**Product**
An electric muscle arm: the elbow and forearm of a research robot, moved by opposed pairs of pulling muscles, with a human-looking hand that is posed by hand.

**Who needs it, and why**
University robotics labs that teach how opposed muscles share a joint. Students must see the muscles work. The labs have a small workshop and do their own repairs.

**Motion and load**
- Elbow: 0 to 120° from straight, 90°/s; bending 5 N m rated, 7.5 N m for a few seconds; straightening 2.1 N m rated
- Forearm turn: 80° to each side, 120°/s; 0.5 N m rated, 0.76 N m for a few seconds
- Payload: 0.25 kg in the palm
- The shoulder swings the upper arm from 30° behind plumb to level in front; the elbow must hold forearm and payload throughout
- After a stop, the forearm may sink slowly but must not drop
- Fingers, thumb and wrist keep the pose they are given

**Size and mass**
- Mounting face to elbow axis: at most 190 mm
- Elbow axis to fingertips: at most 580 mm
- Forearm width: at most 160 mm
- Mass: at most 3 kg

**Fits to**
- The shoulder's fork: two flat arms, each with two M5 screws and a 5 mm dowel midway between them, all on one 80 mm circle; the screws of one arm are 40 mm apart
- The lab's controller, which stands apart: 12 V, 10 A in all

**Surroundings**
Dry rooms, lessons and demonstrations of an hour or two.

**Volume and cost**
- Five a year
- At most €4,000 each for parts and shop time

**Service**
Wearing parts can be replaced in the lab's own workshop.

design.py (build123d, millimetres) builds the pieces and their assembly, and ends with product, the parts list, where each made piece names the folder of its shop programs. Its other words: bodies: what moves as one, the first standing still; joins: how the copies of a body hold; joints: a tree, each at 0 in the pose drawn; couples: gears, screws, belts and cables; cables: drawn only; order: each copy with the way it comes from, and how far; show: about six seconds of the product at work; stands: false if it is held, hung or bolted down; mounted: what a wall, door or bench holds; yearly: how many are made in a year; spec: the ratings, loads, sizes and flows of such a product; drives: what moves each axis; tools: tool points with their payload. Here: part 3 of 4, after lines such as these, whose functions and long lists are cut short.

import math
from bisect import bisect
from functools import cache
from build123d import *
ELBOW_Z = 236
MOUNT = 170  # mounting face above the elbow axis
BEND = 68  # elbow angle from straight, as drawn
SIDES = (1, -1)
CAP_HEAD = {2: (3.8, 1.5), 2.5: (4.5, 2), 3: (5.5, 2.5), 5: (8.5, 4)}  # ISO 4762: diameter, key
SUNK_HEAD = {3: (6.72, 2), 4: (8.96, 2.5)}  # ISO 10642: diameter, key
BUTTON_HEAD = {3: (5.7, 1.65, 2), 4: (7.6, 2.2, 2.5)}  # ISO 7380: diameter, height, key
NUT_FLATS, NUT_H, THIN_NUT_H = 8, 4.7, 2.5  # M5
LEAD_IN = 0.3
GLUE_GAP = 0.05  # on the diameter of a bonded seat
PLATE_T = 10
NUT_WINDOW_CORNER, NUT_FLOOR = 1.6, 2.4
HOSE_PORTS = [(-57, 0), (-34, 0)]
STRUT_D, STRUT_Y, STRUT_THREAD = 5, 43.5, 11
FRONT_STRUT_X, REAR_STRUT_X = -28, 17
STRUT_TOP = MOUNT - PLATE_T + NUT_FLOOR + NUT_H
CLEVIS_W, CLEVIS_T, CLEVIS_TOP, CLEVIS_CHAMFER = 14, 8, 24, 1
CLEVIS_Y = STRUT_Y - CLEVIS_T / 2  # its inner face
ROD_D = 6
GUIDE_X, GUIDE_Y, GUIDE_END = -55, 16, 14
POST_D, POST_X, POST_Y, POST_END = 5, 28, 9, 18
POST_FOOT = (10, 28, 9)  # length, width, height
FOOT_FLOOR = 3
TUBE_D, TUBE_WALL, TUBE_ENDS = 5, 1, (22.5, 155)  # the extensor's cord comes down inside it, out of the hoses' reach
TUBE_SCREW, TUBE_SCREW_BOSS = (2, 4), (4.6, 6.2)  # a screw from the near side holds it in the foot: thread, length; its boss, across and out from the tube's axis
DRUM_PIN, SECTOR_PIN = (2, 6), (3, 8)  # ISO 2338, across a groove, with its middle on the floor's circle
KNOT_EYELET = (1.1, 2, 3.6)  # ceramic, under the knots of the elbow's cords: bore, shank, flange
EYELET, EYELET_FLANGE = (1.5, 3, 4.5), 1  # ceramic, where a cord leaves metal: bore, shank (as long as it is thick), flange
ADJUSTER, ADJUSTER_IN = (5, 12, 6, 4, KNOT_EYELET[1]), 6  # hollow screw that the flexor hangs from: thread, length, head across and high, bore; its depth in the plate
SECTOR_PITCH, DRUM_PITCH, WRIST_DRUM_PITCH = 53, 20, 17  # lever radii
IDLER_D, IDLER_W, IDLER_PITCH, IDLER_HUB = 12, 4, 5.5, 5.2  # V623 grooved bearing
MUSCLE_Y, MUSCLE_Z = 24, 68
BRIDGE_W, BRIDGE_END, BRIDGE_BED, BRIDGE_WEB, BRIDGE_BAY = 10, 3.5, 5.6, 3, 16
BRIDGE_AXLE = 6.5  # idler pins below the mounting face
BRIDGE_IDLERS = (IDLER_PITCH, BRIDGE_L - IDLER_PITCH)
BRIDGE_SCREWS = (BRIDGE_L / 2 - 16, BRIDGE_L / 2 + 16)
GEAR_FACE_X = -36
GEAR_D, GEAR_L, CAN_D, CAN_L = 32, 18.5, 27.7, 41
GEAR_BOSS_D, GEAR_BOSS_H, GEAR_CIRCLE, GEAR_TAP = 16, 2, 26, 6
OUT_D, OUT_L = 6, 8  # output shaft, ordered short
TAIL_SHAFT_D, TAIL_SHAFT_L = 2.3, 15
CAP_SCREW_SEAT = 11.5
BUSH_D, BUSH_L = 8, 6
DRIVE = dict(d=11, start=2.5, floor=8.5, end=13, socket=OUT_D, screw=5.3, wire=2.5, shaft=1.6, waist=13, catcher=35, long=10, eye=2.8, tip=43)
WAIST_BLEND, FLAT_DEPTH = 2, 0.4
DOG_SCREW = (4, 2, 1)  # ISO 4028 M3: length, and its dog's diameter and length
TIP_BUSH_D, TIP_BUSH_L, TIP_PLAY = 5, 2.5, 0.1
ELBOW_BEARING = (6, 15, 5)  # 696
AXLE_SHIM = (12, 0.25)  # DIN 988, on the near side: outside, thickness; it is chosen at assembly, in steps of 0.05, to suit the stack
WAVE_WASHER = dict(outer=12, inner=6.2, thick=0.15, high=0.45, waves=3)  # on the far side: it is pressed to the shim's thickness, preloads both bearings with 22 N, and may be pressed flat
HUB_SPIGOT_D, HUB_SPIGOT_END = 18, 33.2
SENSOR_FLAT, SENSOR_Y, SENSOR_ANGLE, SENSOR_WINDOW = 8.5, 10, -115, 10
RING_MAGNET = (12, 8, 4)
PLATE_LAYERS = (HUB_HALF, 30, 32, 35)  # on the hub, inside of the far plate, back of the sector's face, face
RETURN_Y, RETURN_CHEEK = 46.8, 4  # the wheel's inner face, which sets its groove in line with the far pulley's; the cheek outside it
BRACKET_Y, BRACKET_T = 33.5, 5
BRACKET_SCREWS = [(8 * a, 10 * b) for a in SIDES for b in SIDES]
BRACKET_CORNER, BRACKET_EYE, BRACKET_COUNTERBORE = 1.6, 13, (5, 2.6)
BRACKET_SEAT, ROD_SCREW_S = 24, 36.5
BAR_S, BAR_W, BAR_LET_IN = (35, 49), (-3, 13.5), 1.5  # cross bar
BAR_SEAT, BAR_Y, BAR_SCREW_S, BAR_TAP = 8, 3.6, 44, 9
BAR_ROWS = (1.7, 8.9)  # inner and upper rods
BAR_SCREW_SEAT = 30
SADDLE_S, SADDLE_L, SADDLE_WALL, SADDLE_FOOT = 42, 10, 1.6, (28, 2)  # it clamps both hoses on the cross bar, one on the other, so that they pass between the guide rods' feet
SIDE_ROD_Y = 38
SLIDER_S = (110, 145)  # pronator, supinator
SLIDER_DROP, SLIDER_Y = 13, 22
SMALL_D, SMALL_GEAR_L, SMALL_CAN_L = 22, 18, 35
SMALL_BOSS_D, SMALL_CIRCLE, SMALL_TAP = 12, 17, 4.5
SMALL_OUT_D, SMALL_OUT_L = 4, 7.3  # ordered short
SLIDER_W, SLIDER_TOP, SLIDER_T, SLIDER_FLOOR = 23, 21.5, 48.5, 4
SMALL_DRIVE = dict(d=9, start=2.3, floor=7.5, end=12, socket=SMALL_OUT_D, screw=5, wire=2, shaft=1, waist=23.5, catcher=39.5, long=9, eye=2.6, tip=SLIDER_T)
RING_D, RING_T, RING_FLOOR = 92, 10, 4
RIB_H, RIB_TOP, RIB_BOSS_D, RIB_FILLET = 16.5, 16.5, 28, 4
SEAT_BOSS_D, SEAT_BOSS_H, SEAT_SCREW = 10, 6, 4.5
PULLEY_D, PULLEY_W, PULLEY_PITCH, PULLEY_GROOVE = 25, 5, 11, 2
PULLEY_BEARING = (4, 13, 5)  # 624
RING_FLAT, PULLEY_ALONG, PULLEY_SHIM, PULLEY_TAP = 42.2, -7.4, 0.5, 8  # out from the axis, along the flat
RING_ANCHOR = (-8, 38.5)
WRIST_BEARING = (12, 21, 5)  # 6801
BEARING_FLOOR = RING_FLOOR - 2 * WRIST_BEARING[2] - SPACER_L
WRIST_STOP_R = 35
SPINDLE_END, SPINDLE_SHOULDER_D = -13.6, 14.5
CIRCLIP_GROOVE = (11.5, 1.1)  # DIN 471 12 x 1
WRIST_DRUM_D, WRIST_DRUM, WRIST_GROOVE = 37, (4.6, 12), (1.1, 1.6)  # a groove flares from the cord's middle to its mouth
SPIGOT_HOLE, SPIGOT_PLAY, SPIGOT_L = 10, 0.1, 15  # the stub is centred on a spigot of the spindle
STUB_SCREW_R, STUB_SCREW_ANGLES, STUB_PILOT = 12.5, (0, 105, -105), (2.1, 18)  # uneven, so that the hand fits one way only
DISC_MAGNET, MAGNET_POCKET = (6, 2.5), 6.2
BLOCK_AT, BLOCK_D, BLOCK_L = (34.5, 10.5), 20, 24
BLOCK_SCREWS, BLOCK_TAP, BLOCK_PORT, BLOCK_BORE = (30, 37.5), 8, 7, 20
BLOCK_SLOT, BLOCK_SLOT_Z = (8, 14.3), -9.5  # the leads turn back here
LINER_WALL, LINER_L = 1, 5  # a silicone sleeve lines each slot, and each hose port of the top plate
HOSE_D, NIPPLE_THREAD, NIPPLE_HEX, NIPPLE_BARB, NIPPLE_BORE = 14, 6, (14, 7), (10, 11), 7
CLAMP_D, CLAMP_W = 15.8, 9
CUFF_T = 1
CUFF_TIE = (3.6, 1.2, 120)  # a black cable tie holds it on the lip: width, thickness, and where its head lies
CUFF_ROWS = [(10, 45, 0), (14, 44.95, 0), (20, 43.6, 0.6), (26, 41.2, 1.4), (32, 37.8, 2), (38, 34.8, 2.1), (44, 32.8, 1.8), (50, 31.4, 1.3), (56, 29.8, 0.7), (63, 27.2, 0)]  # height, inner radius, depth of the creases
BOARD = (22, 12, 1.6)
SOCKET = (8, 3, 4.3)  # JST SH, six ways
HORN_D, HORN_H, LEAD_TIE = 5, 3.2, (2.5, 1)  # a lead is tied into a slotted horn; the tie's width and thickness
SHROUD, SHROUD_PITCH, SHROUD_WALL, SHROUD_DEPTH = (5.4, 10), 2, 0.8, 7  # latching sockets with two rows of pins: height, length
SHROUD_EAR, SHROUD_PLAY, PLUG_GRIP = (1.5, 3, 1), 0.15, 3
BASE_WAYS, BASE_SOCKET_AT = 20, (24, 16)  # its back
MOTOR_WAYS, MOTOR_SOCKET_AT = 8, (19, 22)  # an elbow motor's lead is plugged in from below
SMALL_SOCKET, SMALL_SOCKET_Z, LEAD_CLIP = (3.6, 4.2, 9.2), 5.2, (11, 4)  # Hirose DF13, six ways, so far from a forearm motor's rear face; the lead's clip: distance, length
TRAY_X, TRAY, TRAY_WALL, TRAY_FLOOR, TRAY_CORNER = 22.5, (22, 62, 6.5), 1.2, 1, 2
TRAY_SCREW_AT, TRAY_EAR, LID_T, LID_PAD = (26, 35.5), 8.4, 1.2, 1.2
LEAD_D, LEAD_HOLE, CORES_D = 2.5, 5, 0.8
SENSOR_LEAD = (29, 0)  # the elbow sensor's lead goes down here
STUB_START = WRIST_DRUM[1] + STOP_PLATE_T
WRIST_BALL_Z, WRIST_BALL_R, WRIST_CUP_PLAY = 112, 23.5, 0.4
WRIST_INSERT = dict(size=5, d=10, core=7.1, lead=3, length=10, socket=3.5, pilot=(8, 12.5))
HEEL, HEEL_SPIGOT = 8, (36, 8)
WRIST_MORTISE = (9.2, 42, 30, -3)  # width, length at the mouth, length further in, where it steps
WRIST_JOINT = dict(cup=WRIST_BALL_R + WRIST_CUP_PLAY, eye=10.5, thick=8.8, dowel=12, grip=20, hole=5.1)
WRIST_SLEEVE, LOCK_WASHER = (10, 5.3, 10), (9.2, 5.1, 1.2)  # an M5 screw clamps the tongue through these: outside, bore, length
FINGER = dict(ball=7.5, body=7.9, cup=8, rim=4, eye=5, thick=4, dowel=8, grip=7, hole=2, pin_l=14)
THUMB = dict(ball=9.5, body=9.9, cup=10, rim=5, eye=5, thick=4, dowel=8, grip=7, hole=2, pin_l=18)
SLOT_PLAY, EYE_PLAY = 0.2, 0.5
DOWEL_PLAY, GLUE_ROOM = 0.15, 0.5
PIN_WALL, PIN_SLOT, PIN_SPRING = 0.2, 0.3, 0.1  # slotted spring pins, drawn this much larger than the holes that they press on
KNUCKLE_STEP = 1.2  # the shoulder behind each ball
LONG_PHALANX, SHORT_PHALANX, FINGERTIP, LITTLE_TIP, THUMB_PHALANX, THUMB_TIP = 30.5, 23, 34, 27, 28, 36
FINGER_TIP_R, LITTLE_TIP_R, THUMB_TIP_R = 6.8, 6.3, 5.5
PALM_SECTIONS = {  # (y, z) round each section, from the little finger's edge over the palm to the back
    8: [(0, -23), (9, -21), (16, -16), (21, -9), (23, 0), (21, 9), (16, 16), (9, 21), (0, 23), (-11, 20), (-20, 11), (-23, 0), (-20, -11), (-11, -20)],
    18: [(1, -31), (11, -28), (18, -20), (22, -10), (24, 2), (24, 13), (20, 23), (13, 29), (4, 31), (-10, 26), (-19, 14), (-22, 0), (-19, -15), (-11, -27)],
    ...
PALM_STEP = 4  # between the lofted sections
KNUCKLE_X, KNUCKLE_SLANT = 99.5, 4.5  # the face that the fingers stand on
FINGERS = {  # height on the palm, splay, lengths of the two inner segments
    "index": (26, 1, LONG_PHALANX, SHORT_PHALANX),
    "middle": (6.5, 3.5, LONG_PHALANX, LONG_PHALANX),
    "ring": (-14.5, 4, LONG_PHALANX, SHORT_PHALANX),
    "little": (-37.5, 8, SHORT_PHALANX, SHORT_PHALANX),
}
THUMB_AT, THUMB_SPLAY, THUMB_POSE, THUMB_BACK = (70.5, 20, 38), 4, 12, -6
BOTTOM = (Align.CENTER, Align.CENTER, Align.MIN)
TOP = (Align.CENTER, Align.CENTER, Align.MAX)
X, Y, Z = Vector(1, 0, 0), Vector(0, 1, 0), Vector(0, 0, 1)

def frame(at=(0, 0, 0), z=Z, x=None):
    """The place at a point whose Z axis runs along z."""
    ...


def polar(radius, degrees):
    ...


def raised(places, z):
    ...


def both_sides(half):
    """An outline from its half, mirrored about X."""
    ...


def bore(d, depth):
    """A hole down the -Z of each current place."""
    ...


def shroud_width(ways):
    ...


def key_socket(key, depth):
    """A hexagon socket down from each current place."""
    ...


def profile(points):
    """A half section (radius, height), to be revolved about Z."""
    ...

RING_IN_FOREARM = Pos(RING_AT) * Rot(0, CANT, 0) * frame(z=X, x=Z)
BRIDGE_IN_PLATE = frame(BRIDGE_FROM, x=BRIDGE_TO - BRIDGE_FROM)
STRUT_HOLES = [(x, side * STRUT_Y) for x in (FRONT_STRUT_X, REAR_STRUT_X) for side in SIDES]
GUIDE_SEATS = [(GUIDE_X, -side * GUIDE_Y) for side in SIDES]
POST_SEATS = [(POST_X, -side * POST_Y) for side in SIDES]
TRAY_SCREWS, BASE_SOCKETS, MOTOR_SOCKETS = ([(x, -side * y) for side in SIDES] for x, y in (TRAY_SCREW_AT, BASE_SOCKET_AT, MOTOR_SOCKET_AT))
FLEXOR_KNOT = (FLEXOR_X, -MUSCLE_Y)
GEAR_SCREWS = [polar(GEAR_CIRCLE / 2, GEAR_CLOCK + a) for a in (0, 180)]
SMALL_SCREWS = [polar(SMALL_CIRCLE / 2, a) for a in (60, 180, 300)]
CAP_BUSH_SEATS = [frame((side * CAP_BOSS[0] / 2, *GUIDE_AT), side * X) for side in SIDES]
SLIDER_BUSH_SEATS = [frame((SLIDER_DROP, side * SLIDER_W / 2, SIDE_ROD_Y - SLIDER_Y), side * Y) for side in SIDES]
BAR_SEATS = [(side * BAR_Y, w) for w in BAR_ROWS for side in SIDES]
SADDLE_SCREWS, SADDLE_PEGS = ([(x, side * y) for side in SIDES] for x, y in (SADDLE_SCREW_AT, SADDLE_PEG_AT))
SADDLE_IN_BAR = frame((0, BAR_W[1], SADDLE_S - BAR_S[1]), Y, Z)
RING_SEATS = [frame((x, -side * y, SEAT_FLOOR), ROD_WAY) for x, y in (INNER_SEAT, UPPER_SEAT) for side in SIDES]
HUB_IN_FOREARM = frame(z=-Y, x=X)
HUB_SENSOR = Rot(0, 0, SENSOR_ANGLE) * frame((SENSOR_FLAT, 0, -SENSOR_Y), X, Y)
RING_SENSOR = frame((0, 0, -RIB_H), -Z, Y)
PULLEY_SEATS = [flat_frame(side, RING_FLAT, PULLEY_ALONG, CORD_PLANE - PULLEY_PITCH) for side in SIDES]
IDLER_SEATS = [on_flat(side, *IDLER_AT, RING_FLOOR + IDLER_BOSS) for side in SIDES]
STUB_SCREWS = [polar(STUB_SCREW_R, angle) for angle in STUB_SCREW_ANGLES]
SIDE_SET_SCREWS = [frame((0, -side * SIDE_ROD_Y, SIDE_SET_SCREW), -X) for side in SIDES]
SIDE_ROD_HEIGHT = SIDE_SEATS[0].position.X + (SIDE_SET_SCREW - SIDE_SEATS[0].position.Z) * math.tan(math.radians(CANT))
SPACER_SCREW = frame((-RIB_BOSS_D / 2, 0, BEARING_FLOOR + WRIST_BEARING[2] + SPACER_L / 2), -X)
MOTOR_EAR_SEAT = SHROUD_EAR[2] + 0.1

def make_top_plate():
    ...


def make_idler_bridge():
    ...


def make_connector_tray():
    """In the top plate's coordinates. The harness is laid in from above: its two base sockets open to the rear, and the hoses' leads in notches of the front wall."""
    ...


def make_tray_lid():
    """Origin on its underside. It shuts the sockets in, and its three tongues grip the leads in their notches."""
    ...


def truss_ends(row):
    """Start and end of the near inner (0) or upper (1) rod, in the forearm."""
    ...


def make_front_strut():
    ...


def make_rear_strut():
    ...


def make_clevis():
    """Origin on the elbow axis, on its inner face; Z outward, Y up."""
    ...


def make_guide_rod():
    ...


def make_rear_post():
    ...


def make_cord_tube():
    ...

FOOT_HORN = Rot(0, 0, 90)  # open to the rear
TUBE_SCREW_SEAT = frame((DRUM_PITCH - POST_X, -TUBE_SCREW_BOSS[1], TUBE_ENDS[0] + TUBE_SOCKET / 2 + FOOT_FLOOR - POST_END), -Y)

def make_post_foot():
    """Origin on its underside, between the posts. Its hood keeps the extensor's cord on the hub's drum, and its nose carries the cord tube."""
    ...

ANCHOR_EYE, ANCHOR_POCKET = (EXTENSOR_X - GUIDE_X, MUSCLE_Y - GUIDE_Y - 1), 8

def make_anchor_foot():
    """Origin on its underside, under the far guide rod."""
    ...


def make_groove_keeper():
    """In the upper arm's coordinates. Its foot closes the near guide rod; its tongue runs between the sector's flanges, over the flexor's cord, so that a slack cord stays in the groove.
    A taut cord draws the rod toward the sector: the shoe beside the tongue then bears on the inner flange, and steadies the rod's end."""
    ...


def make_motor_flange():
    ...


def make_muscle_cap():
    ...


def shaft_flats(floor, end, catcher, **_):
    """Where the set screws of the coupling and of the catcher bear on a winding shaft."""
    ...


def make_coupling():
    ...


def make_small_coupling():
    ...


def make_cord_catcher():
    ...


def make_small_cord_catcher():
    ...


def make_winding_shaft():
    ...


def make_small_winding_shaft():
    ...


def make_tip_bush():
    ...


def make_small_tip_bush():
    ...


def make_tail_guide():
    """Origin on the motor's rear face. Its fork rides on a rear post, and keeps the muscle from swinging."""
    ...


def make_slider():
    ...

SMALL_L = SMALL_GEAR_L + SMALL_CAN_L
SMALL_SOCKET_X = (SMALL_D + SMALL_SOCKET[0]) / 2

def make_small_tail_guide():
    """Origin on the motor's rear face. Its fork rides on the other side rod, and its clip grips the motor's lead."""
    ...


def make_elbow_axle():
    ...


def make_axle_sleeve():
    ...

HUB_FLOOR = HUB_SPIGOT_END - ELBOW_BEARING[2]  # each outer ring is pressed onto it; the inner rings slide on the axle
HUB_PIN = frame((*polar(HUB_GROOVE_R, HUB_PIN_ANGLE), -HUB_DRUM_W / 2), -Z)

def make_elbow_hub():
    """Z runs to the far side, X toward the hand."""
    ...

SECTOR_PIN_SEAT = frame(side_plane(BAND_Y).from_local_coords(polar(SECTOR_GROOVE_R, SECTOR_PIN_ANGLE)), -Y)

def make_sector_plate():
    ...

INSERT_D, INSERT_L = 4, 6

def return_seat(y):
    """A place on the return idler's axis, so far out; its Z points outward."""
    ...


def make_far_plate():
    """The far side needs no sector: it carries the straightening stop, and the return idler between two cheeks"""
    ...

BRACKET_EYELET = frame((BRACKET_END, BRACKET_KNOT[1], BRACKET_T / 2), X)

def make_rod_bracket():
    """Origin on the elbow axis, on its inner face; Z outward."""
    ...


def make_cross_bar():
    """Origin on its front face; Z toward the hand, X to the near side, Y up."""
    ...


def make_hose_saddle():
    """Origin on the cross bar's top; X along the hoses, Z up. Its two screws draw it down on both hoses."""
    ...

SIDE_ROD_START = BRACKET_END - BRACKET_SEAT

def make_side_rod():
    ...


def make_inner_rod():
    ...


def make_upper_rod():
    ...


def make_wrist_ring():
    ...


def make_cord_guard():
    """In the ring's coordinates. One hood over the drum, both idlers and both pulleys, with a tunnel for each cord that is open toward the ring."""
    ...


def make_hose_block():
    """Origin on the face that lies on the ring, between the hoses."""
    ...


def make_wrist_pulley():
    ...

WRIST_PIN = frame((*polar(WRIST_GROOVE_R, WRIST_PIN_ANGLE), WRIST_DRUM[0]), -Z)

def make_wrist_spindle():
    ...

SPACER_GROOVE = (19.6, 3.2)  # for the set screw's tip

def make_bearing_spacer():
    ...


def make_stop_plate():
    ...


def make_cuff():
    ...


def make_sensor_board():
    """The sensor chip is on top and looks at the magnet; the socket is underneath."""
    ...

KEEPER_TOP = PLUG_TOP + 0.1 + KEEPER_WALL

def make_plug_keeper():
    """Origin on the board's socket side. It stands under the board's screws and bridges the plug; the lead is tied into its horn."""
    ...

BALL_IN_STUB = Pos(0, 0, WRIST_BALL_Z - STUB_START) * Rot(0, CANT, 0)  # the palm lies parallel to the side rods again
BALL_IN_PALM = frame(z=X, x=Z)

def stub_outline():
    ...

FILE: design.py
def make_wrist_stub():
    with BuildPart() as stub:
        revolve(stub_outline(), Axis.Z)
        with Locations(BALL_IN_STUB):
            Sphere(WRIST_JOINT["cup"], mode=Mode.SUBTRACT)
            bore(WRIST_JOINT["dowel"], WRIST_JOINT["cup"] + WRIST_JOINT["grip"] + GLUE_ROOM)
        with Locations(frame(z=-Z)):
            bore(SPIGOT_HOLE, SPIGOT_L + 1)
        with Locations(*[frame(point, -Z) for point in STUB_SCREWS]):
            bore(*STUB_PILOT)
    return stub.part


def ball_blank():
    with BuildPart() as blank:
        Sphere(WRIST_BALL_R)
        split(bisect_by=Plane.XY.offset(HEEL), keep=Keep.BOTTOM)
        with Locations((0, 0, HEEL)):
            Cylinder(HEEL_SPIGOT[0] / 2 - GLUE_GAP, HEEL_SPIGOT[1], align=BOTTOM)
        chamfer(blank.edges().group_by(Axis.Z)[-1], 1)
    return blank.part


CHEEK = WRIST_JOINT["thick"] / 2  # the tongue is clamped against this side of the mortise
MORTISE_X = CHEEK - WRIST_MORTISE[0] / 2
CLAMP_HOLE, CLAMP_PILOT = frame((-WRIST_BALL_R, 0, 0), -X), frame((CHEEK, 0, 0), -X)


def make_wrist_ball():
    wide, mouth, inner, step = WRIST_MORTISE
    with BuildPart() as ball:
        add(ball_blank())
        for length, floor in ((mouth, step), (inner, WRIST_JOINT["eye"] + EYE_PLAY)):
            with BuildSketch(Plane.XY.offset(floor)):
                with Locations((MORTISE_X, 0)):
                    SlotOverall(length, wide, rotation=90)
            extrude(amount=-2 * WRIST_BALL_R, mode=Mode.SUBTRACT)
        with Locations(CLAMP_HOLE):  # on the little finger's side
            bore(WRIST_SLEEVE[0] + 0.2, WRIST_BALL_R)
        with Locations(CLAMP_PILOT):
            bore(*WRIST_INSERT["pilot"])
    return ball.part


def tongue_blank(joint):
    with BuildPart() as blank:
        Sphere(joint["eye"])
        Cylinder((joint["dowel"] - DOWEL_PLAY) / 2, joint["cup"] + joint["grip"], align=TOP)
        chamfer(blank.edges().group_by(Axis.Z)[0], 0.5)
    return blank.part


def tongue(joint):
    """Origin in the middle of its eye."""
    with BuildPart() as piece:
        add(tongue_blank(joint))
        for side in SIDES:
            with Locations((side * (joint["thick"] / 2 + joint["eye"]), 0, -joint["cup"])):
                Box(2 * joint["eye"], 3 * joint["eye"], 2 * joint["cup"], align=BOTTOM, mode=Mode.SUBTRACT)
        with Locations(frame((joint["eye"], 0, 0), X)):
            bore(joint["hole"], 2 * joint["eye"])
    return piece.part


def make_wrist_tongue():
    return tongue(WRIST_JOINT)


def make_finger_tongue():
    return tongue(FINGER)


def make_thumb_tongue():
    return tongue(THUMB)


def knuckle_cup(joint, reach):
    """At each current place: the cup of a knuckle, open toward +Y, where the next segment bends to."""
    Sphere(joint["cup"], mode=Mode.SUBTRACT)
    Cylinder(joint["cup"], reach, align=BOTTOM, rotation=(-90, 0, 0), mode=Mode.SUBTRACT)


def segment_outline(joint, length, tip):
    """Half section of a finger segment, from the pole of its ball to its end."""
    ball, body = joint["ball"], joint["body"]
    neck = math.sqrt(ball**2 - KNUCKLE_STEP**2)
    with BuildSketch(Plane.XZ, mode=Mode.PRIVATE) as half:
        with BuildLine():
            RadiusArc((0, -ball), (neck, KNUCKLE_STEP), -ball)
            Line((neck, KNUCKLE_STEP), (body, 2 * KNUCKLE_STEP))
            if tip:
                lean = 2 * math.atan((body - tip) / (length - tip - 2 * KNUCKLE_STEP))
                side = TangentArc((body, 2 * KNUCKLE_STEP), (tip * math.cos(lean), length - tip + tip * math.sin(lean)), tangent=(0, 1))
                RadiusArc(side @ 1, (0, length), -tip)
                Line((0, length), (0, -ball))
            else:
                Polyline((body, 2 * KNUCKLE_STEP), (body, length - joint["rim"]), (0, length - joint["rim"]), (0, -ball))
        make_face()
    return half.sketch


def segment(joint, length, tip=0):
    """Origin in the middle of its ball; Z along it, X along its pin. A last segment ends in a tip of that radius."""
    with BuildPart() as piece:
        revolve(segment_outline(joint, length, tip), Axis.Z)
        with Locations((0, 0, joint["eye"] + EYE_PLAY)):
            Box(joint["thick"] + SLOT_PLAY, 3 * joint["ball"], 3 * joint["ball"], align=TOP, mode=Mode.SUBTRACT)
        with Locations(frame((joint["body"], 0, 0), X)):
            bore(joint["hole"], 2 * joint["body"])
        if not tip:
            with Locations((0, 0, length)):
                knuckle_cup(joint, 2 * joint["body"])
                bore(joint["dowel"], joint["cup"] + joint["grip"])
    return piece.part


def make_long_phalanx():
    return segment(FINGER, LONG_PHALANX)


def make_short_phalanx():
    return segment(FINGER, SHORT_PHALANX)


def make_fingertip():
    return segment(FINGER, FINGERTIP, FINGER_TIP_R)


def make_little_fingertip():
    return segment(FINGER, LITTLE_TIP, LITTLE_TIP_R)


def make_thumb_phalanx():
    return segment(THUMB, THUMB_PHALANX)


def make_thumb_tip():
    return segment(THUMB, THUMB_TIP, THUMB_TIP_R)


def eased(table, x):
    """The outline at x, on curves that pass through the table's sections and never overshoot them."""
    stations, rows = list(table), [[v for point in row for v in point] for row in table.values()]
    rates = [[(v - u) / (b - a) for u, v in zip(p, q)] for a, b, p, q in zip(stations, stations[1:], rows, rows[1:])]
    slopes = [rates[0], *([2 * p * q / (p + q) if p * q > 0 else 0 for p, q in zip(a, b)] for a, b in zip(rates, rates[1:])), rates[-1]]
    k = min(bisect(stations, x), len(stations) - 1) - 1
    h = stations[k + 1] - stations[k]
    t = (x - stations[k]) / h
    row = [(1 + 2 * t) * (1 - t) ** 2 * a + t * (1 - t) ** 2 * h * p + t * t * (3 - 2 * t) * b + t * t * (t - 1) * h * q for a, b, p, q in zip(rows[k], rows[k + 1], slopes[k], slopes[k + 1])]
    return [Vector(x, y, z) for y, z in zip(row[::2], row[1::2])]


KNUCKLE_FACE = frame((KNUCKLE_X, 0, 0), (math.cos(math.radians(KNUCKLE_SLANT)), 0, math.sin(math.radians(KNUCKLE_SLANT))))
KNUCKLES = {name: frame((KNUCKLE_X + FINGER["rim"] - z * math.tan(math.radians(KNUCKLE_SLANT)), 0, z), X, -Z) for name, (z, *_) in FINGERS.items()}
FINGER_ROOTS = {name: KNUCKLES[name] * Rot(0, -splay, 0) for name, (_, splay, *_) in FINGERS.items()}
THUMB_KNUCKLE = frame(THUMB_AT, X, -Y)
THUMB_ROOT = THUMB_KNUCKLE * Rot(THUMB_SPLAY, 0, 0)
THUMB_SPREAD = THUMB_ROOT * Rot(-THUMB_BACK, 0, 0)
THUMB_REACH = 30  # of the hollow that the thumb folds into


@cache
def palm_blank():
    outlines = [eased(PALM_SECTIONS, x) for x in range(min(PALM_SECTIONS), max(PALM_SECTIONS) + 1, PALM_STEP)]
    with BuildPart() as blank:
        loft([Face(Wire(Edge.make_spline(points, periodic=True, parameters=list(range(len(points) + 1))))) for points in outlines])
        with Locations(KNUCKLE_FACE):
            Box(120, 120, 30, align=BOTTOM, mode=Mode.SUBTRACT)
    return blank.part


def make_palm():
    with BuildPart() as palm:
        add(palm_blank())
        with Locations(*KNUCKLES.values()):
            knuckle_cup(FINGER, 2 * FINGER["body"])
        with Locations(THUMB_KNUCKLE):
            knuckle_cup(THUMB, THUMB_REACH)
            Cylinder(THUMB["cup"], THUMB_REACH, align=BOTTOM, mode=Mode.SUBTRACT)
            Box(2 * THUMB["cup"], THUMB_REACH, THUMB_REACH, align=(Align.CENTER, Align.MIN, Align.MIN), mode=Mode.SUBTRACT)
        with Locations(THUMB_SPREAD):
            Cylinder(THUMB["cup"], THUMB_REACH, align=BOTTOM, mode=Mode.SUBTRACT)
        for joint, roots in ((FINGER, FINGER_ROOTS.values()), (THUMB, [THUMB_ROOT])):
            with Locations(*roots):
                bore(joint["dowel"], joint["cup"] + joint["grip"] + GLUE_ROOM)
        with Locations(frame((HEEL, 0, 0), -X)):
            bore(HEEL_SPIGOT[0], HEEL_SPIGOT[1] + GLUE_ROOM)
    return palm.part


# Bought parts


def shank(d, length, top=0):
    """A screw's shank, from top down to -length."""
    tip = 0.12 * d
    return [(0, -length), (d / 2 - tip, -length), (d / 2, tip - length), (d / 2, top)]


def make_cap_screw(d, length):
    head, key = CAP_HEAD[d]
    with BuildPart() as screw:
        revolve(profile([*shank(d, length), (head / 2, 0), (head / 2, 0.9 * d), (head / 2 - 0.1 * d, d), (0, d)]), Axis.Z)
        with Locations((0, 0, d)):
            key_socket(key, 0.55 * d)
    return screw.part


def make_countersunk_screw(d, length):
    head, key = SUNK_HEAD[d]
    with BuildPart() as screw:
        revolve(profile([*shank(d, length, (d - head) / 2), (head / 2, 0), (0, 0)]), Axis.Z)
        key_socket(key, 0.44 * d)
    return screw.part


def make_button_screw(d, length):
    head, high, key = BUTTON_HEAD[d]
    with BuildPart() as screw:
        with BuildSketch(Plane.XZ):
            with BuildLine():
                Polyline((0.2 * head, high), (0, high), *shank(d, length), (head / 2, 0), (head / 2, 0.15 * high))
                RadiusArc((head / 2, 0.15 * high), (0.2 * head, high), -0.55 * head)
            make_face()
        revolve(axis=Axis.Z)
        with Locations((0, 0, high)):
            key_socket(key, 0.6 * high)
    return screw.part


def make_set_screw(length):
    with BuildPart() as screw:
        revolve(profile([*shank(3, length), (0, 0)]), Axis.Z)
        key_socket(1.5, 1.2)
    return screw.part


def make_dog_screw():
    length, dog, high = DOG_SCREW
    with BuildPart() as screw:
        revolve(profile([(0, -length), (dog / 2, -length), (dog / 2, high - length), (1.5, high + 0.3 - length), (1.5, 0), (0, 0)]), Axis.Z)
        key_socket(1.5, 1.2)
    return screw.part


def make_wood_screw():
    with BuildPart() as screw:
        revolve(profile([(0, -25), (0.1, -25), (1.5, -21.4), (1.5, -1.5), (3, 0), (0, 0)]), Axis.Z)
        Box(3, 0.7, 2, mode=Mode.SUBTRACT)
        Box(0.7, 3, 2, mode=Mode.SUBTRACT)
    return screw.part


def make_nut(high):
    with BuildPart() as nut:
        with BuildSketch():
            RegularPolygon(NUT_FLATS / 2, 6, major_radius=False)
        extrude(amount=high)
        revolve(profile([(2.5, 0), (NUT_FLATS / 2, 0), (5, 0.6), (5, high - 0.6), (NUT_FLATS / 2, high), (2.5, high)]), Axis.Z, mode=Mode.INTERSECT)
    return nut.part


def make_pin(d, length):
    with BuildPart() as pin:
        Cylinder(d / 2, length, align=BOTTOM)
        chamfer(pin.edges().filter_by(GeomType.CIRCLE), 0.1 * d)
    return pin.part


def make_split_ring(outer, inner, length, slot):
    """A slotted spring pin, or a lock washer pressed flat."""
    with BuildPart() as ring:
        Cylinder(outer / 2, length, align=BOTTOM)
        Cylinder(inner / 2, length, align=BOTTOM, mode=Mode.SUBTRACT)
        Box(slot, outer, length, align=(Align.CENTER, Align.MAX, Align.MIN), mode=Mode.SUBTRACT)
    return ring.part


def make_spring_pin(joint):
    outer = joint["hole"] + PIN_SPRING
    return make_split_ring(outer, outer - 2 * PIN_WALL, joint["pin_l"], PIN_SLOT)


def make_eyelet(hole, shank_d, flange):
    """Origin under its flange."""
    with BuildPart() as eyelet:
        Cylinder(flange / 2, EYELET_FLANGE, align=BOTTOM)
        Cylinder((shank_d - GLUE_GAP) / 2, shank_d, align=TOP)
        Cylinder(hole / 2, 3 * shank_d, mode=Mode.SUBTRACT)
        fillet(eyelet.edges().filter_by(GeomType.CIRCLE).group_by(SortBy.RADIUS)[0], hole / 3)
    return eyelet.part


def make_lead_guard():
    """A round sleeve, pressed oval by its slot."""
    wide, long = BLOCK_SLOT
    with BuildPart() as guard:
        with BuildSketch():
            SlotOverall(long - GLUE_GAP, wide - GLUE_GAP)
            SlotOverall(long - 2 * LINER_WALL, wide - 2 * LINER_WALL, mode=Mode.SUBTRACT)
        extrude(amount=LINER_L)
    return guard.part

def make_cord_adjuster():
    """Origin on the end that the knot lies on. The cord leaves by the rounded mouth in its head."""
    d, length, flats, high, hole = ADJUSTER
    with BuildPart() as adjuster:
        Cylinder(d / 2, length, align=TOP)
        with BuildSketch(Plane.XY.offset(-length)):
            RegularPolygon(flats / 2, 6, major_radius=False)
        extrude(amount=-high)
        bore(hole, length + high)
        fillet(adjuster.edges().filter_by(GeomType.CIRCLE).sort_by(Axis.Z)[0], hole / 2)
    return adjuster.part


def make_wave_washer(outer, inner, thick, high, waves):
    """About its middle plane."""
    count = 8 * waves
    rims = [Edge.make_spline([Vector(*polar(d / 2, 360 * k / count), (high - thick) / 2 * math.cos(2 * math.pi * waves * k / count) - thick / 2) for k in range(count)], periodic=True, parameters=list(range(count + 1)))
            for d in (inner, outer)]
    with BuildPart() as washer:
        add(Solid.extrude(Face.make_surface_from_curves(*rims), (0, 0, thick)))
    return washer.part


def make_cable_tie(round_d, wide, thick):
    """Drawn tight round that diameter and cut short, with its head on the +X side."""
    with BuildPart() as tie:
        Cylinder(round_d / 2 + thick, wide, align=BOTTOM)
        with Locations((round_d / 2 + thick / 2, 0, 0)):
            Box(3 * thick, 4 * thick, 1.5 * wide, align=(Align.MIN, Align.CENTER, Align.MIN))
        Cylinder(round_d / 2 - 0.03, wide, align=BOTTOM, mode=Mode.SUBTRACT)
    return tie.part


def make_ring(outer, inner, length):
    """A plain bush, sleeve, shim or magnet."""
    with BuildPart() as ring:
        Cylinder(outer / 2, length, align=BOTTOM)
        if inner:
            Cylinder(inner / 2, length, align=BOTTOM, mode=Mode.SUBTRACT)
    return ring.part


def race(inner, outer):
    return inner + 0.32 * (outer - inner)


def make_inner_ring(inner, outer, wide):
    return make_ring(race(inner, outer), inner, wide)


def make_outer_ring(inner, outer, wide):
    """With its balls and its two sunk shields."""
    start, rim = race(inner, outer) / 2 + 0.05, (outer - 0.22 * (outer - inner)) / 2
    with BuildPart() as ring:
        revolve(profile([(start, 0.3), (rim, 0.3), (rim, 0), (outer / 2, 0), (outer / 2, wide), (rim, wide), (rim, wide - 0.3), (start, wide - 0.3)]), Axis.Z)
    return ring.part


def make_idler_wheel():
    start, root = IDLER_HUB / 2 + 0.05, IDLER_PITCH - 0.9
    half = [(root, 0.3), (IDLER_D / 2, 1.6), (IDLER_D / 2, IDLER_W / 2), (root, IDLER_W / 2), (root, IDLER_W / 2 - 0.3), (start, IDLER_W / 2 - 0.3)]
    with BuildPart() as wheel:
        revolve(profile([(r, z + IDLER_W / 2) for r, z in both_sides(half)]), Axis.Z)
    return wheel.part


def make_circlip():
    """DIN 471 12 x 1"""
    inner = CIRCLIP_GROOVE[0] / 2
    with BuildPart() as clip:
        with BuildSketch():
            with Locations((0, 0.36)):
                Circle(inner + 1.44)
            with Locations((0, -0.6 * inner)):
                Rectangle(10.1, inner, align=(Align.CENTER, Align.MAX))
            Circle(inner + 3.3, mode=Mode.INTERSECT)
            Circle(inner, mode=Mode.SUBTRACT)
            Rectangle(3.3, 2 * inner, align=(Align.CENTER, Align.MAX), mode=Mode.SUBTRACT)
            with Locations(*[(side * 3.35, -6.5) for side in SIDES]):
                Circle(0.85, mode=Mode.SUBTRACT)
        extrude(amount=1)
    return clip.part


def make_wood_insert(size, d, core, length, socket, **_):
    """The wood thread is drawn plain, at its major diameter."""
    with BuildPart() as insert:
        revolve(profile([(size / 2, -length), (core / 2, -length), (d / 2, 1.5 - length), (d / 2, -1), (core / 2, 0), (size / 2, 0)]), Axis.Z)
        key_socket(size + 0.2, socket)
    return insert.part


def make_heat_set_insert():
    with BuildPart() as insert:
        Cylinder(INSERT_D / 2, INSERT_L, align=TOP)
        bore(3, INSERT_L)
    return insert.part


def gearhead(d, length, boss, shaft, screws, thread, deep):
    with BuildPart() as head:
        Cylinder(d / 2, length, align=TOP)
        chamfer(head.edges().filter_by(GeomType.CIRCLE), LEAD_IN)
        Cylinder(boss / 2 - 0.02, GEAR_BOSS_H, align=BOTTOM)
        with Locations(*screws):
            bore(thread, deep)
        with Locations((0, 0, GEAR_BOSS_H)):
            bore(shaft + 0.2, GEAR_BOSS_H + deep + 0.2)
    return head.part


def make_gearhead():
    return gearhead(GEAR_D, GEAR_L, GEAR_BOSS_D, OUT_D, GEAR_SCREWS, 3, GEAR_TAP)


def make_small_gearhead():
    return gearhead(SMALL_D, SMALL_GEAR_L, SMALL_BOSS_D, SMALL_OUT_D, SMALL_SCREWS, 2, SMALL_TAP)


def make_motor():
    """Can and encoder, drawn as one with the rotor's rear shaft"""
    with BuildPart() as motor:
        with Locations((0, 0, -GEAR_L)):
            Cylinder(CAN_D / 2, CAN_L, align=TOP)
        chamfer(motor.edges().group_by(Axis.Z)[0], 0.5)
        with Locations((0, 0, -GEAR_L - CAN_L)):
            Cylinder(TAIL_SHAFT_D / 2, TAIL_SHAFT_L, align=TOP)
    return motor.part


def make_small_motor():
    with BuildPart() as motor:
        with Locations((0, 0, -SMALL_GEAR_L)):
            Cylinder(SMALL_D / 2, SMALL_CAN_L, align=TOP)
        chamfer(motor.edges().filter_by(GeomType.CIRCLE), 0.5)
    return motor.part


def make_output_shaft(d, length, deep):
    with BuildPart() as shaft:
        with Locations((0, 0, length)):
            Cylinder(d / 2 - 0.01, length + deep, align=TOP)
        chamfer(shaft.edges().group_by(Axis.Z)[-1], LEAD_IN)
        with Locations((d - 0.5, 0, GEAR_BOSS_H + 0.5)):  # the flat
            Box(d, d, length, align=BOTTOM, mode=Mode.SUBTRACT)
    return shaft.part


def make_hose_nipple():
    """M12 x 1. Origin under its hexagon, with the barb toward +Z."""
    flats, high = NIPPLE_HEX
    barb, length = NIPPLE_BARB
    with BuildPart() as nipple:
        with BuildSketch():
            RegularPolygon(flats / 2, 6, major_radius=False)
        extrude(amount=high)
        revolve(profile([(0, 0), (flats / 2, 0), (flats, flats / 3), (flats, high - flats / 3), (flats / 2, high), (0, high)]), Axis.Z, mode=Mode.INTERSECT)
        revolve(profile([(0, -NIPPLE_THREAD), (5.4, -NIPPLE_THREAD), (6, 0.6 - NIPPLE_THREAD), (6, 0), (barb / 2, 0), (barb / 2, high + length - 4), (barb / 2 + 0.5, high + length - 4), (barb / 2 - 0.3, high + length), (0, high + length)]), Axis.Z)
        Cylinder(NIPPLE_BORE / 2, 4 * length, mode=Mode.SUBTRACT)
    return nipple.part


def make_hose_clamp():
    """Band and screw, with the screw on the +X side."""
    screw_x = CLAMP_D / 2 + 1.5
    with BuildPart() as clamp:
        Cylinder(CLAMP_D / 2, CLAMP_W)
        with Locations((screw_x - 1, 0, 0)):
            Box(6.5, 8, CLAMP_W - 1)
        with BuildSketch(Plane.XZ.offset(4)):
            with Locations((screw_x - 0.5, 0)):
                RegularPolygon(3.5, 6, major_radius=False, rotation=30)
        extrude(amount=3)
        with Locations(frame((screw_x, 0, 0), Y)):
            Cylinder(2, 7, align=BOTTOM)
        Cylinder(HOSE_D / 2 - 0.1, CLAMP_W, mode=Mode.SUBTRACT)
    return clamp.part


def shroud_mouth(ways, grip=0):
    """The opening of a shroud, with the rib that keys it."""
    wide, high = shroud_width(ways) - 2 * SHROUD_WALL, SHROUD[0] - 2 * SHROUD_WALL
    with BuildSketch(mode=Mode.PRIVATE) as mouth:
        Rectangle(wide + grip, high + grip)
        with Locations((wide / 4, high / 2)):
            Rectangle(1, 1, mode=Mode.SUBTRACT)
    return mouth.sketch


def make_shrouded_socket(ways):
    """Origin on its back, where the cores go in and its two ears stand out; the plug comes from +Z. Pins and latch aren't drawn"""
    (high, long), (out, ear_w, ear_t) = SHROUD, SHROUD_EAR
    with BuildPart() as socket:
        with BuildSketch():
            RectangleRounded(shroud_width(ways), high, 1.2)
        extrude(amount=long)
        Box(shroud_width(ways) + 2 * out, ear_w, ear_t, align=BOTTOM)
        extrude(Plane.XY.offset(long) * shroud_mouth(ways), amount=-SHROUD_DEPTH, mode=Mode.SUBTRACT)
    return socket.part


def make_motor_plug():
    """In its socket's coordinates."""
    with BuildPart() as plug:
        extrude(Plane.XY.offset(SHROUD[1]) * shroud_mouth(MOTOR_WAYS, 0.04), amount=-SHROUD_DEPTH)
        with Locations((0, 0, SHROUD[1])):
            Box(shroud_width(MOTOR_WAYS) - SHROUD_WALL, SHROUD[0] - SHROUD_WALL, PLUG_GRIP, align=BOTTOM)
    return plug.part


SMALL_MOUTH = frame((SMALL_SOCKET_X, -SMALL_SOCKET[1] / 2, SMALL_SOCKET_Z - SMALL_L), -Y, X)  # in its muscle


def make_small_motor_socket():
    """Origin in its mouth. It stands on the encoder's end of the can."""
    high, deep, wide = SMALL_SOCKET
    with BuildPart() as socket:
        Box(high, wide, deep, align=TOP)
        with Locations((-high / 2, 0, 0)):
            Box(1, wide, deep, align=TOP)
        with Locations(frame((-SMALL_SOCKET_X, 0, -deep / 2), Y)):
            Cylinder(SMALL_D / 2, wide, mode=Mode.SUBTRACT)
        Box(high - 1.2, wide - 1.2, deep - 1, align=TOP, mode=Mode.SUBTRACT)
    return socket.part


def make_small_motor_plug():
    high, deep, wide = SMALL_SOCKET
    with BuildPart() as plug:
        Box(high - 1.16, wide - 1.16, deep - 1, align=TOP)
        Box(high - 0.6, wide - 0.6, 2, align=BOTTOM)
    return plug.part


def make_sensor_socket():
    with BuildPart() as socket:
        Box(*SOCKET, align=BOTTOM)
        with Locations((0, 0, SOCKET[2])):
            Box(SOCKET[0] - 1.2, SOCKET[1] - 1, SOCKET[2] - 1, align=TOP, mode=Mode.SUBTRACT)
    return socket.part


def make_sensor_plug():
    with BuildPart() as plug:
        with Locations((0, 0, 1)):
            Box(SOCKET[0] - 1.16, SOCKET[1] - 0.96, SOCKET[2] - 1, align=BOTTOM)
        with Locations((0, 0, SOCKET[2])):
            Box(SOCKET[0] - 1, SOCKET[1] - 0.2, 1.7, align=BOTTOM)
    return plug.part


# Where the links stand
UPPER = Pos(0, 0, ELBOW_Z)
PLATE = UPPER * Pos(0, 0, MOUNT)
BRIDGE = PLATE * BRIDGE_IN_PLATE
FOREARM = UPPER * Rot(0, BEND - 90, 0) * Rot(0, 0, 180)
HUB = FOREARM * HUB_IN_FOREARM
BAR = FOREARM * frame((BAR_S[1], 0, 0), X, Y)
SADDLE = BAR * SADDLE_IN_BAR
RING = FOREARM * RING_IN_FOREARM
BLOCK = RING * Pos(BLOCK_AT[0], 0, 0)
STUB = RING * Pos(0, 0, STUB_START)
BALL = STUB * BALL_IN_STUB
PALM = BALL * BALL_IN_PALM.inverse()

# Pairs are listed near side first
MUSCLES = [UPPER * frame((GEAR_FACE_X, -side * MUSCLE_Y, MUSCLE_Z), -X, side * Z) for side in SIDES]  # flexor, extensor
SLIDERS = [FOREARM * frame((s, side * SLIDER_Y, -SLIDER_DROP), side * Y, Z) for s, side in zip(SLIDER_S, SIDES)]  # pronator, supinator
CLEVISES = [UPPER * frame((0, -side * CLEVIS_Y, 0), -side * Y, side * X) for side in SIDES]
BRACKETS = [FOREARM * frame((0, side * BRACKET_Y, 0), side * Y, X) for side in SIDES]
AXLE_ENDS = [UPPER * frame(z=-side * Y) for side in SIDES]
PULLEYS = [RING * place * Pos(0, 0, PULLEY_SHIM) for place in PULLEY_SEATS]
RETURN = FOREARM * return_seat(RETURN_Y)
IDLERS = [*(BRIDGE * frame((x, -IDLER_W / 2, -BRIDGE_AXLE), Y) for x in BRIDGE_IDLERS), *(RING * Pos(point) for point in IDLER_SEATS), RETURN]
WRIST_BEARINGS = [RING * Pos(0, 0, z) for z in (RING_FLOOR - WRIST_BEARING[2], BEARING_FLOOR)]
SENSORS = [HUB * HUB_SENSOR * Pos(0, 0, BOARD[2]), RING * RING_SENSOR * Pos(0, 0, BOARD[2])]  # on the boards' socket side
NIPPLES = [
    *(PLATE * frame((x, y, -PLATE_T), -Z, polar(1, turn)) for (x, y), turn in zip(HOSE_PORTS, (200, 290))),
    *(BLOCK * frame((0, -side * BLOCK_AT[1], -BLOCK_L), -Z, polar(1, -side * 95)) for side in (-1, 1)),
]
FOOT = UPPER * Pos(POST_X, 0, POST_END - FOOT_FLOOR)
ANCHOR = UPPER * Pos(GUIDE_X, GUIDE_Y, GUIDE_END - FOOT_FLOOR)
LID = PLATE * Pos(0, 0, TRAY[2])
MOTOR_PLUGS = [PLATE * frame((x, y, SHROUD_EAR[2] - MOTOR_EAR_SEAT), -Z, Y) for x, y in MOTOR_SOCKETS]
FOOT_LEAD = FOOT * Pos(SENSOR_LEAD[0] - POST_X, 0) * FOOT_HORN
LEAD_TIES = [place * Pos(0, (HORN_D - LEAD_D) / 2, top + 0.3) for place, top in ((SENSORS[0], KEEPER_TOP), (SENSORS[1], KEEPER_TOP), (FOOT_LEAD, POST_FOOT[2]))]
LEAD_TIES[2] *= Rot(0, 0, -90)  # its head to the rear, clear of the posts
FLEXOR_ANCHOR = PLATE * Pos(*FLEXOR_KNOT, -PLATE_T)
EYELETS = [BRACKETS[0] * BRACKET_EYELET, RING * Pos(*RING_ANCHOR, RING_FLOOR)]
KNOT_SEATS = [FLEXOR_ANCHOR * Pos(0, 0, ADJUSTER_IN), ANCHOR * frame((*ANCHOR_EYE, ANCHOR_POCKET), -Z)]
DRUM_PINS = [HUB * HUB_PIN, RING * WRIST_PIN]
WRIST_CLAMP = BALL * frame((-CHEEK, 0, 0), -X)  # on the tongue's free cheek


def truss_place(row, side):
    start, end = truss_ends(row)
    return FOREARM * frame((start.X, side * start.Y, start.Z), X, (0, side * (end.Y - start.Y), end.Z - start.Z))


def digit(root, lengths, poses):
    """For each joint of a digit: the place of its tongue, and that of the segment which turns on it."""
    places = []
    for length, pose in zip((*lengths, 0), poses):
        places.append((root, root * Rot(-pose, 0, 0)))
        root = places[-1][1] * Pos(0, 0, length)
    return places


DIGITS = {name: digit(PALM * FINGER_ROOTS[name], FINGERS[name][2:], (0, 0, 0)) for name in FINGERS}
THUMB_JOINTS = digit(PALM * THUMB_ROOT, [THUMB_PHALANX], (0, THUMB_POSE))
FINGER_JOINTS = [joint for joints in DIGITS.values() for joint in joints]
SEGMENT_KINDS = [
    {LONG_PHALANX: "Long phalanx", SHORT_PHALANX: "Short phalanx", 0: "Little fingertip" if name == "little" else "Fingertip"}[length]
    for name in FINGERS for length in (*FINGERS[name][2:], 0)
]


def segments(kind):
    return [place for (_, place), its in zip(FINGER_JOINTS, SEGMENT_KINDS) if its == kind]


def across(place, joint):
    """Where the pin of a wooden joint lies."""
    return place * frame((-joint["pin_l"] / 2, 0, 0), X)


def copies(piece, places):
    return [place * piece for place in places]


def motor_screw(place, size):
    """With its tip on the flat of a motor's shaft."""
    return place * frame((size["socket"] / 2 - 0.5 + 3, 0, size["screw"]), X)


def shaft_screws(place, size):
    """With their dogs on the two flats of a winding shaft."""
    return [place * frame((size["wire"] / 2 - FLAT_DEPTH + DOG_SCREW[0], 0, z), X) for z in shaft_flats(**size)]


DRIVES = [*((place, DRIVE) for place in MUSCLES), *((place, SMALL_DRIVE) for place in SLIDERS)]


if __name__ == "__main__":
    sunk_m4, sunk_m3, set_m3, bush = make_countersunk_screw(4, 12), make_countersunk_screw(3, 10), make_set_screw(3), make_ring(BUSH_D, ROD_D + 0.04, BUSH_L)
    assembly = Compound(children=[
        PLATE * make_top_plate(),  # Top plate-1
        BRIDGE * make_idler_bridge(),  # Idler bridge-1
        PLATE * make_connector_tray(),  # Connector tray-1
        LID * make_tray_lid(),  # Tray lid-1
        *copies(make_shrouded_socket(BASE_WAYS), [PLATE * frame((x, y, TRAY_FLOOR + SHROUD[0] / 2), X, Y) for x, y in BASE_SOCKETS]),  # Base socket
        *copies(make_shrouded_socket(MOTOR_WAYS), MOTOR_PLUGS),  # Elbow motor socket
        *copies(make_motor_plug(), MOTOR_PLUGS),  # Elbow motor plug
        *copies(make_front_strut(), [UPPER * frame((FRONT_STRUT_X, -side * STRUT_Y, STRUT_TOP), -Z, X) for side in SIDES]),  # Front strut
        *copies(make_rear_strut(), [UPPER * frame((REAR_STRUT_X, -side * STRUT_Y, STRUT_TOP), -Z, -X) for side in SIDES]),  # Rear strut
        *copies(make_nut(NUT_H), [PLATE * Pos(x, y, NUT_FLOOR - PLATE_T) for x, y in STRUT_HOLES] + [RING * Pos(-WRIST_STOP_R, 0, -NUT_H)]),  # Nut
        *copies(make_nut(THIN_NUT_H), [PLATE * Pos(x, y, -PLATE_T - THIN_NUT_H) for x, y in (*STRUT_HOLES, FLEXOR_KNOT)]),  # Thin nut
        *copies(make_clevis(), CLEVISES),  # Clevis
        *copies(make_guide_rod(), [UPPER * Pos(x, y, GUIDE_END) for x, y in GUIDE_SEATS]),  # Guide rod
        *copies(make_rear_post(), [UPPER * Pos(x, y, POST_END) for x, y in POST_SEATS]),  # Rear post
        FOOT * make_post_foot(),  # Post foot-1
        UPPER * Pos(DRUM_PITCH, 0, TUBE_ENDS[0]) * make_cord_tube(),  # Cord tube-1
        FOOT * TUBE_SCREW_SEAT * Pos(0, 0, TUBE_D / 2 + TUBE_SCREW[1] - TUBE_SCREW_BOSS[1]) * make_cap_screw(*TUBE_SCREW),  # Tube screw-1
        ANCHOR * make_anchor_foot(),  # Anchor foot-1
        UPPER * make_groove_keeper(),  # Groove keeper-1
        *copies(make_hose_nipple(), NIPPLES),  # Hose nipple
        *copies(make_ring(12 - GLUE_GAP, 12 - 2 * LINER_WALL, LINER_L), [PLATE * Pos(x, y, NIPPLE_THREAD - PLATE_T) for x, y in HOSE_PORTS]),  # Port guard
        *copies(make_ring(HOSE_D, NIPPLE_BARB[0], NIPPLE_BARB[1]), raised(NIPPLES, NIPPLE_HEX[1])),  # Hose end
        *copies(make_hose_clamp(), raised(NIPPLES, NIPPLE_HEX[1] + 1 + CLAMP_W / 2)),  # Hose clamp
        MUSCLES[0] * make_gearhead(),  # Flexor gearhead-1
        MUSCLES[1] * make_gearhead(),  # Extensor gearhead-1
        MUSCLES[0] * make_motor(),  # Flexor motor-1
        MUSCLES[1] * make_motor(),  # Extensor motor-1
        MUSCLES[0] * make_output_shaft(OUT_D, OUT_L, GEAR_TAP),  # Flexor motor shaft-1
        MUSCLES[1] * make_output_shaft(OUT_D, OUT_L, GEAR_TAP),  # Extensor motor shaft-1
        *copies(make_motor_flange(), MUSCLES),  # Motor flange
        *copies(make_muscle_cap(), MUSCLES),  # Muscle cap
        *copies(make_tail_guide(), raised(MUSCLES, -GEAR_L - CAN_L)),  # Tail guide
        *copies(make_coupling(), MUSCLES),  # Coupling
        *copies(make_winding_shaft(), MUSCLES),  # Winding shaft
        *copies(make_cord_catcher(), raised(MUSCLES, DRIVE["catcher"])),  # Cord catcher
        *copies(make_tip_bush(), raised(MUSCLES, DRIVE["tip"] - TIP_BUSH_L)),  # Tip bush
        *copies(bush, raised([place * mouth for place in MUSCLES for mouth in CAP_BUSH_SEATS], -BUSH_L)),  # Slide bush
        AXLE_ENDS[0] * make_elbow_axle(),  # Elbow axle-1
        *copies(make_axle_sleeve(), raised(AXLE_ENDS, HUB_SPIGOT_END)),  # Axle sleeve
        AXLE_ENDS[0] * Pos(0, 0, CLEVIS_Y - AXLE_SHIM[1]) * make_ring(AXLE_SHIM[0], ELBOW_BEARING[0] + 0.1, AXLE_SHIM[1]),  # Axle shim-1
        AXLE_ENDS[1] * Pos(0, 0, CLEVIS_Y - AXLE_SHIM[1] / 2) * make_wave_washer(**WAVE_WASHER),  # Wave washer-1
        *copies(make_inner_ring(*ELBOW_BEARING), raised(AXLE_ENDS, HUB_FLOOR)),  # Elbow bearing inner ring
        *copies(make_outer_ring(*ELBOW_BEARING), raised(AXLE_ENDS, HUB_FLOOR)),  # Elbow bearing outer ring
        AXLE_ENDS[0] * Pos(0, 0, SENSOR_Y - RING_MAGNET[2]) * make_ring(RING_MAGNET[0], RING_MAGNET[1] + 0.1, RING_MAGNET[2]),  # Elbow magnet-1
        HUB * make_elbow_hub(),  # Elbow hub-1
        FOREARM * make_sector_plate(),  # Sector plate-1
        FOREARM * make_far_plate(),  # Far plate-1
        FOREARM * return_seat(PLATE_LAYERS[1] + INSERT_L) * make_heat_set_insert(),  # Idler insert-1
        *copies(make_rod_bracket(), BRACKETS),  # Rod bracket
        BAR * make_cross_bar(),  # Cross bar-1
        SADDLE * make_hose_saddle(),  # Hose saddle-1
        *copies(make_side_rod(), [FOREARM * frame((SIDE_ROD_START, side * SIDE_ROD_Y, 0), X, Y) for side in SIDES]),  # Side rod
        *copies(make_inner_rod(), [truss_place(0, side) for side in SIDES]),  # Inner rod
        *copies(make_upper_rod(), [truss_place(1, side) for side in SIDES]),  # Upper rod
        *copies(make_small_gearhead(), SLIDERS),  # Forearm gearhead
        *copies(make_small_motor(), SLIDERS),  # Forearm motor
        *copies(make_small_motor_socket(), [place * SMALL_MOUTH for place in SLIDERS]),  # Forearm motor socket
        *copies(make_small_motor_plug(), [place * SMALL_MOUTH for place in SLIDERS]),  # Forearm motor plug
        *copies(make_output_shaft(SMALL_OUT_D, SMALL_OUT_L, SMALL_TAP), SLIDERS),  # Forearm motor shaft
        *copies(make_slider(), SLIDERS),  # Slider
        *copies(make_small_tail_guide(), raised(SLIDERS, -SMALL_L)),  # Small tail guide
        *copies(make_small_coupling(), SLIDERS),  # Small coupling
        *copies(make_small_winding_shaft(), SLIDERS),  # Small winding shaft
        *copies(make_small_cord_catcher(), raised(SLIDERS, SMALL_DRIVE["catcher"])),  # Small cord catcher
        *copies(make_small_tip_bush(), [place * frame((0, 0, SLIDER_T), -Z) for place in SLIDERS]),  # Small tip bush
        *copies(bush, raised([place * mouth for place in SLIDERS for mouth in SLIDER_BUSH_SEATS], -BUSH_L)),  # Slide bush
        RING * make_wrist_ring(),  # Wrist ring-1
        RING * make_cord_guard(),  # Cord guard-1
        BLOCK * make_hose_block(),  # Hose block-1
        *copies(make_lead_guard(), [BLOCK * frame((-BLOCK_D / 2 - 0.5, side * BLOCK_AT[1], BLOCK_SLOT_Z), X, Z) for side in SIDES]),  # Lead guard
        *copies(make_wrist_pulley(), raised(PULLEYS, PULLEY_W / 2)),  # Wrist pulley
        *copies(make_inner_ring(*PULLEY_BEARING), PULLEYS),  # Pulley bearing inner ring
        *copies(make_outer_ring(*PULLEY_BEARING), PULLEYS),  # Pulley bearing outer ring
        *copies(make_ring(8, 4.1, PULLEY_SHIM), raised(PULLEYS, -PULLEY_SHIM)),  # Pulley shim
        *copies(make_ring(IDLER_HUB, 3, IDLER_W), IDLERS),  # Idler hub
        *copies(make_idler_wheel(), IDLERS),  # Idler wheel
        *copies(make_pin(3, BRIDGE_W), raised(IDLERS[:2], (IDLER_W - BRIDGE_W) / 2)),  # Idler pin
        KNOT_SEATS[0] * make_cord_adjuster(),  # Cord adjuster-1
        *copies(make_eyelet(*KNOT_EYELET), KNOT_SEATS),  # Knot eyelet
        *copies(make_pin(*DRUM_PIN), raised(DRUM_PINS, -DRUM_PIN[1])),  # Drum pin
        FOREARM * SECTOR_PIN_SEAT * Pos(0, 0, -SECTOR_PIN[1]) * make_pin(*SECTOR_PIN),  # Sector pin-1
        *copies(make_eyelet(*EYELET), EYELETS),  # Cord eyelet
        *copies(make_sensor_board(), [place * Rot(180, 0, 0) for place in SENSORS]),  # Angle sensor board
        *copies(make_sensor_socket(), SENSORS),  # Sensor socket
        *copies(make_sensor_plug(), SENSORS),  # Sensor plug
        *copies(make_plug_keeper(), SENSORS),  # Plug keeper
        *copies(make_cable_tie(HORN_D, *LEAD_TIE), LEAD_TIES),  # Lead tie
        RING * make_wrist_spindle(),  # Wrist spindle-1
        *copies(make_inner_ring(*WRIST_BEARING), WRIST_BEARINGS),  # Wrist bearing inner ring
        *copies(make_outer_ring(*WRIST_BEARING), WRIST_BEARINGS),  # Wrist bearing outer ring
        RING * Pos(0, 0, SPACER_SCREW.position.Z) * make_bearing_spacer(),  # Bearing spacer-1
        RING * Pos(0, 0, BEARING_FLOOR - 1) * make_circlip(),  # Spindle circlip-1
        RING * Pos(0, 0, SPINDLE_END) * make_ring(DISC_MAGNET[0], 0, DISC_MAGNET[1]),  # Wrist magnet-1
        RING * Pos(0, 0, WRIST_DRUM[1]) * make_stop_plate(),  # Stop plate-1
        RING * frame((-WRIST_STOP_R, 0, -NUT_H), -Z) * make_cap_screw(5, 20),  # Wrist stop screw-1
        RING * make_cuff(),  # Cuff-1
        RING * Pos(0, 0, RING_T + 0.2) * Rot(0, 0, CUFF_TIE[2]) * make_cable_tie(2 * (CUFF_ROWS[0][1] + CUFF_T), *CUFF_TIE[:2]),  # Cuff tie-1
        STUB * make_wrist_stub(),  # Wrist stub-1
        *copies(make_wood_screw(), [RING * frame((x, y, WRIST_DRUM[0] + 0.4), -Z) for x, y in STUB_SCREWS]),  # Stub screw
        BALL * make_wrist_tongue(),  # Wrist tongue-1
        BALL * make_wrist_ball(),  # Wrist ball-1
        BALL * CLAMP_PILOT * Pos(0, 0, -0.5) * make_wood_insert(**WRIST_INSERT),  # Wrist insert-1
        WRIST_CLAMP * make_ring(*WRIST_SLEEVE),  # Wrist sleeve-1
        WRIST_CLAMP * Pos(0, 0, WRIST_SLEEVE[2]) * make_split_ring(*LOCK_WASHER, 0.5),  # Wrist spring washer-1
        WRIST_CLAMP * Pos(0, 0, WRIST_SLEEVE[2] + LOCK_WASHER[2]) * make_cap_screw(5, 30),  # Wrist clamp screw-1
        PALM * make_palm(),  # Palm-1
        *copies(make_finger_tongue(), [root for root, _ in FINGER_JOINTS]),  # Finger tongue
        *copies(make_spring_pin(FINGER), [across(place, FINGER) for _, place in FINGER_JOINTS]),  # Finger pin
        *copies(make_long_phalanx(), segments("Long phalanx")),  # Long phalanx
        *copies(make_short_phalanx(), segments("Short phalanx")),  # Short phalanx
        *copies(make_fingertip(), segments("Fingertip")),  # Fingertip
        *copies(make_little_fingertip(), segments("Little fingertip")),  # Little fingertip
        *copies(make_thumb_tongue(), [root for root, _ in THUMB_JOINTS]),  # Thumb tongue
        *copies(make_spring_pin(THUMB), [across(place, THUMB) for _, place in THUMB_JOINTS]),  # Thumb pin
        THUMB_JOINTS[0][1] * make_thumb_phalanx(),  # Thumb phalanx-1
        THUMB_JOINTS[1][1] * make_thumb_tip(),  # Thumb tip-1
        *copies(sunk_m4, [PLATE * Pos(x, y) for x, y in GUIDE_SEATS] + [ANCHOR * frame(z=-Z)]),  # Guide screw
        UPPER * frame((*GUIDE_SEATS[0], GUIDE_END - FOOT_FLOOR), -Z) * make_button_screw(4, 12),  # Carriage stop screw-1
        *copies(sunk_m3, [PLATE * Pos(x, y) for x, y in POST_SEATS] + [FOOT * frame((0, y, 0), -Z) for _, y in POST_SEATS]),  # Post screw

        *copies(make_countersunk_screw(3, 6), [BRIDGE * Pos(x, 0, BRIDGE_WEB - BRIDGE_BED) for x in BRIDGE_SCREWS]),  # Bridge screw
        *copies(make_countersunk_screw(3, 16), [LID * Pos(x, y, LID_T) for x, y in TRAY_SCREWS]),  # Tray screw
        *copies(make_cap_screw(3, 16), [place * Pos(x, y, CAP_SCREW_SEAT) for place in MUSCLES for x, y in GEAR_SCREWS]),  # Cap screw
        *copies(set_m3, [motor_screw(*drive) for drive in DRIVES]),  # Coupling set screw
        *copies(make_dog_screw(), [place for drive in DRIVES for place in shaft_screws(*drive)]),  # Shaft set screw
        *copies(sunk_m4, raised(CLEVISES, CLEVIS_T)),  # Axle screw
        *copies(make_cap_screw(2.5, 16), [place * Pos(x, y, BRACKET_T - BRACKET_COUNTERBORE[1]) for place in BRACKETS for x, y in BRACKET_SCREWS]),  # Bracket screw
        *copies(make_cap_screw(3, 12), [FOREARM * frame((BAR_SCREW_S, side * BAR_SCREW_SEAT, w), side * Y) for side in SIDES for w in BAR_ROWS]),  # Bar screw
        *copies(make_cap_screw(3, 12), [BAR * frame((x, y, BAR_S[0] - BAR_S[1]), -Z) for x, y in BAR_SEATS]),  # Truss screw
        *copies(make_button_screw(3, 8), [SADDLE * Pos(x, y, SADDLE_FOOT[1]) for x, y in SADDLE_SCREWS]),  # Saddle screw
        *copies(make_button_screw(3, 6), [place * frame((ROD_SCREW_S, 0, 0), -Z) for place in BRACKETS]),  # Thread-locked rod screw
        *copies(make_cap_screw(2, 8), [place * Pos(x, y, SLIDER_FLOOR) for place in SLIDERS for x, y in SMALL_SCREWS]),  # Slider screw
        *copies(sunk_m4, [RING * place * Pos(0, 0, SEAT_SCREW) for place in RING_SEATS]),  # Ring screw
        *copies(make_set_screw(4), [RING * place * Pos(0, 0, 4 + ROD_D / 2 - SIDE_ROD_HEIGHT + 0.1) for place in SIDE_SET_SCREWS]),  # Side rod set screw
        RING * SPACER_SCREW * Pos(0, 0, 4 - (RIB_BOSS_D - SPACER_GROOVE[0]) / 2) * make_set_screw(4),  # Spacer set screw-1
        *copies(sunk_m3, [RING * Pos(x, 0, RING_FLOOR) for x in BLOCK_SCREWS]),  # Block screw
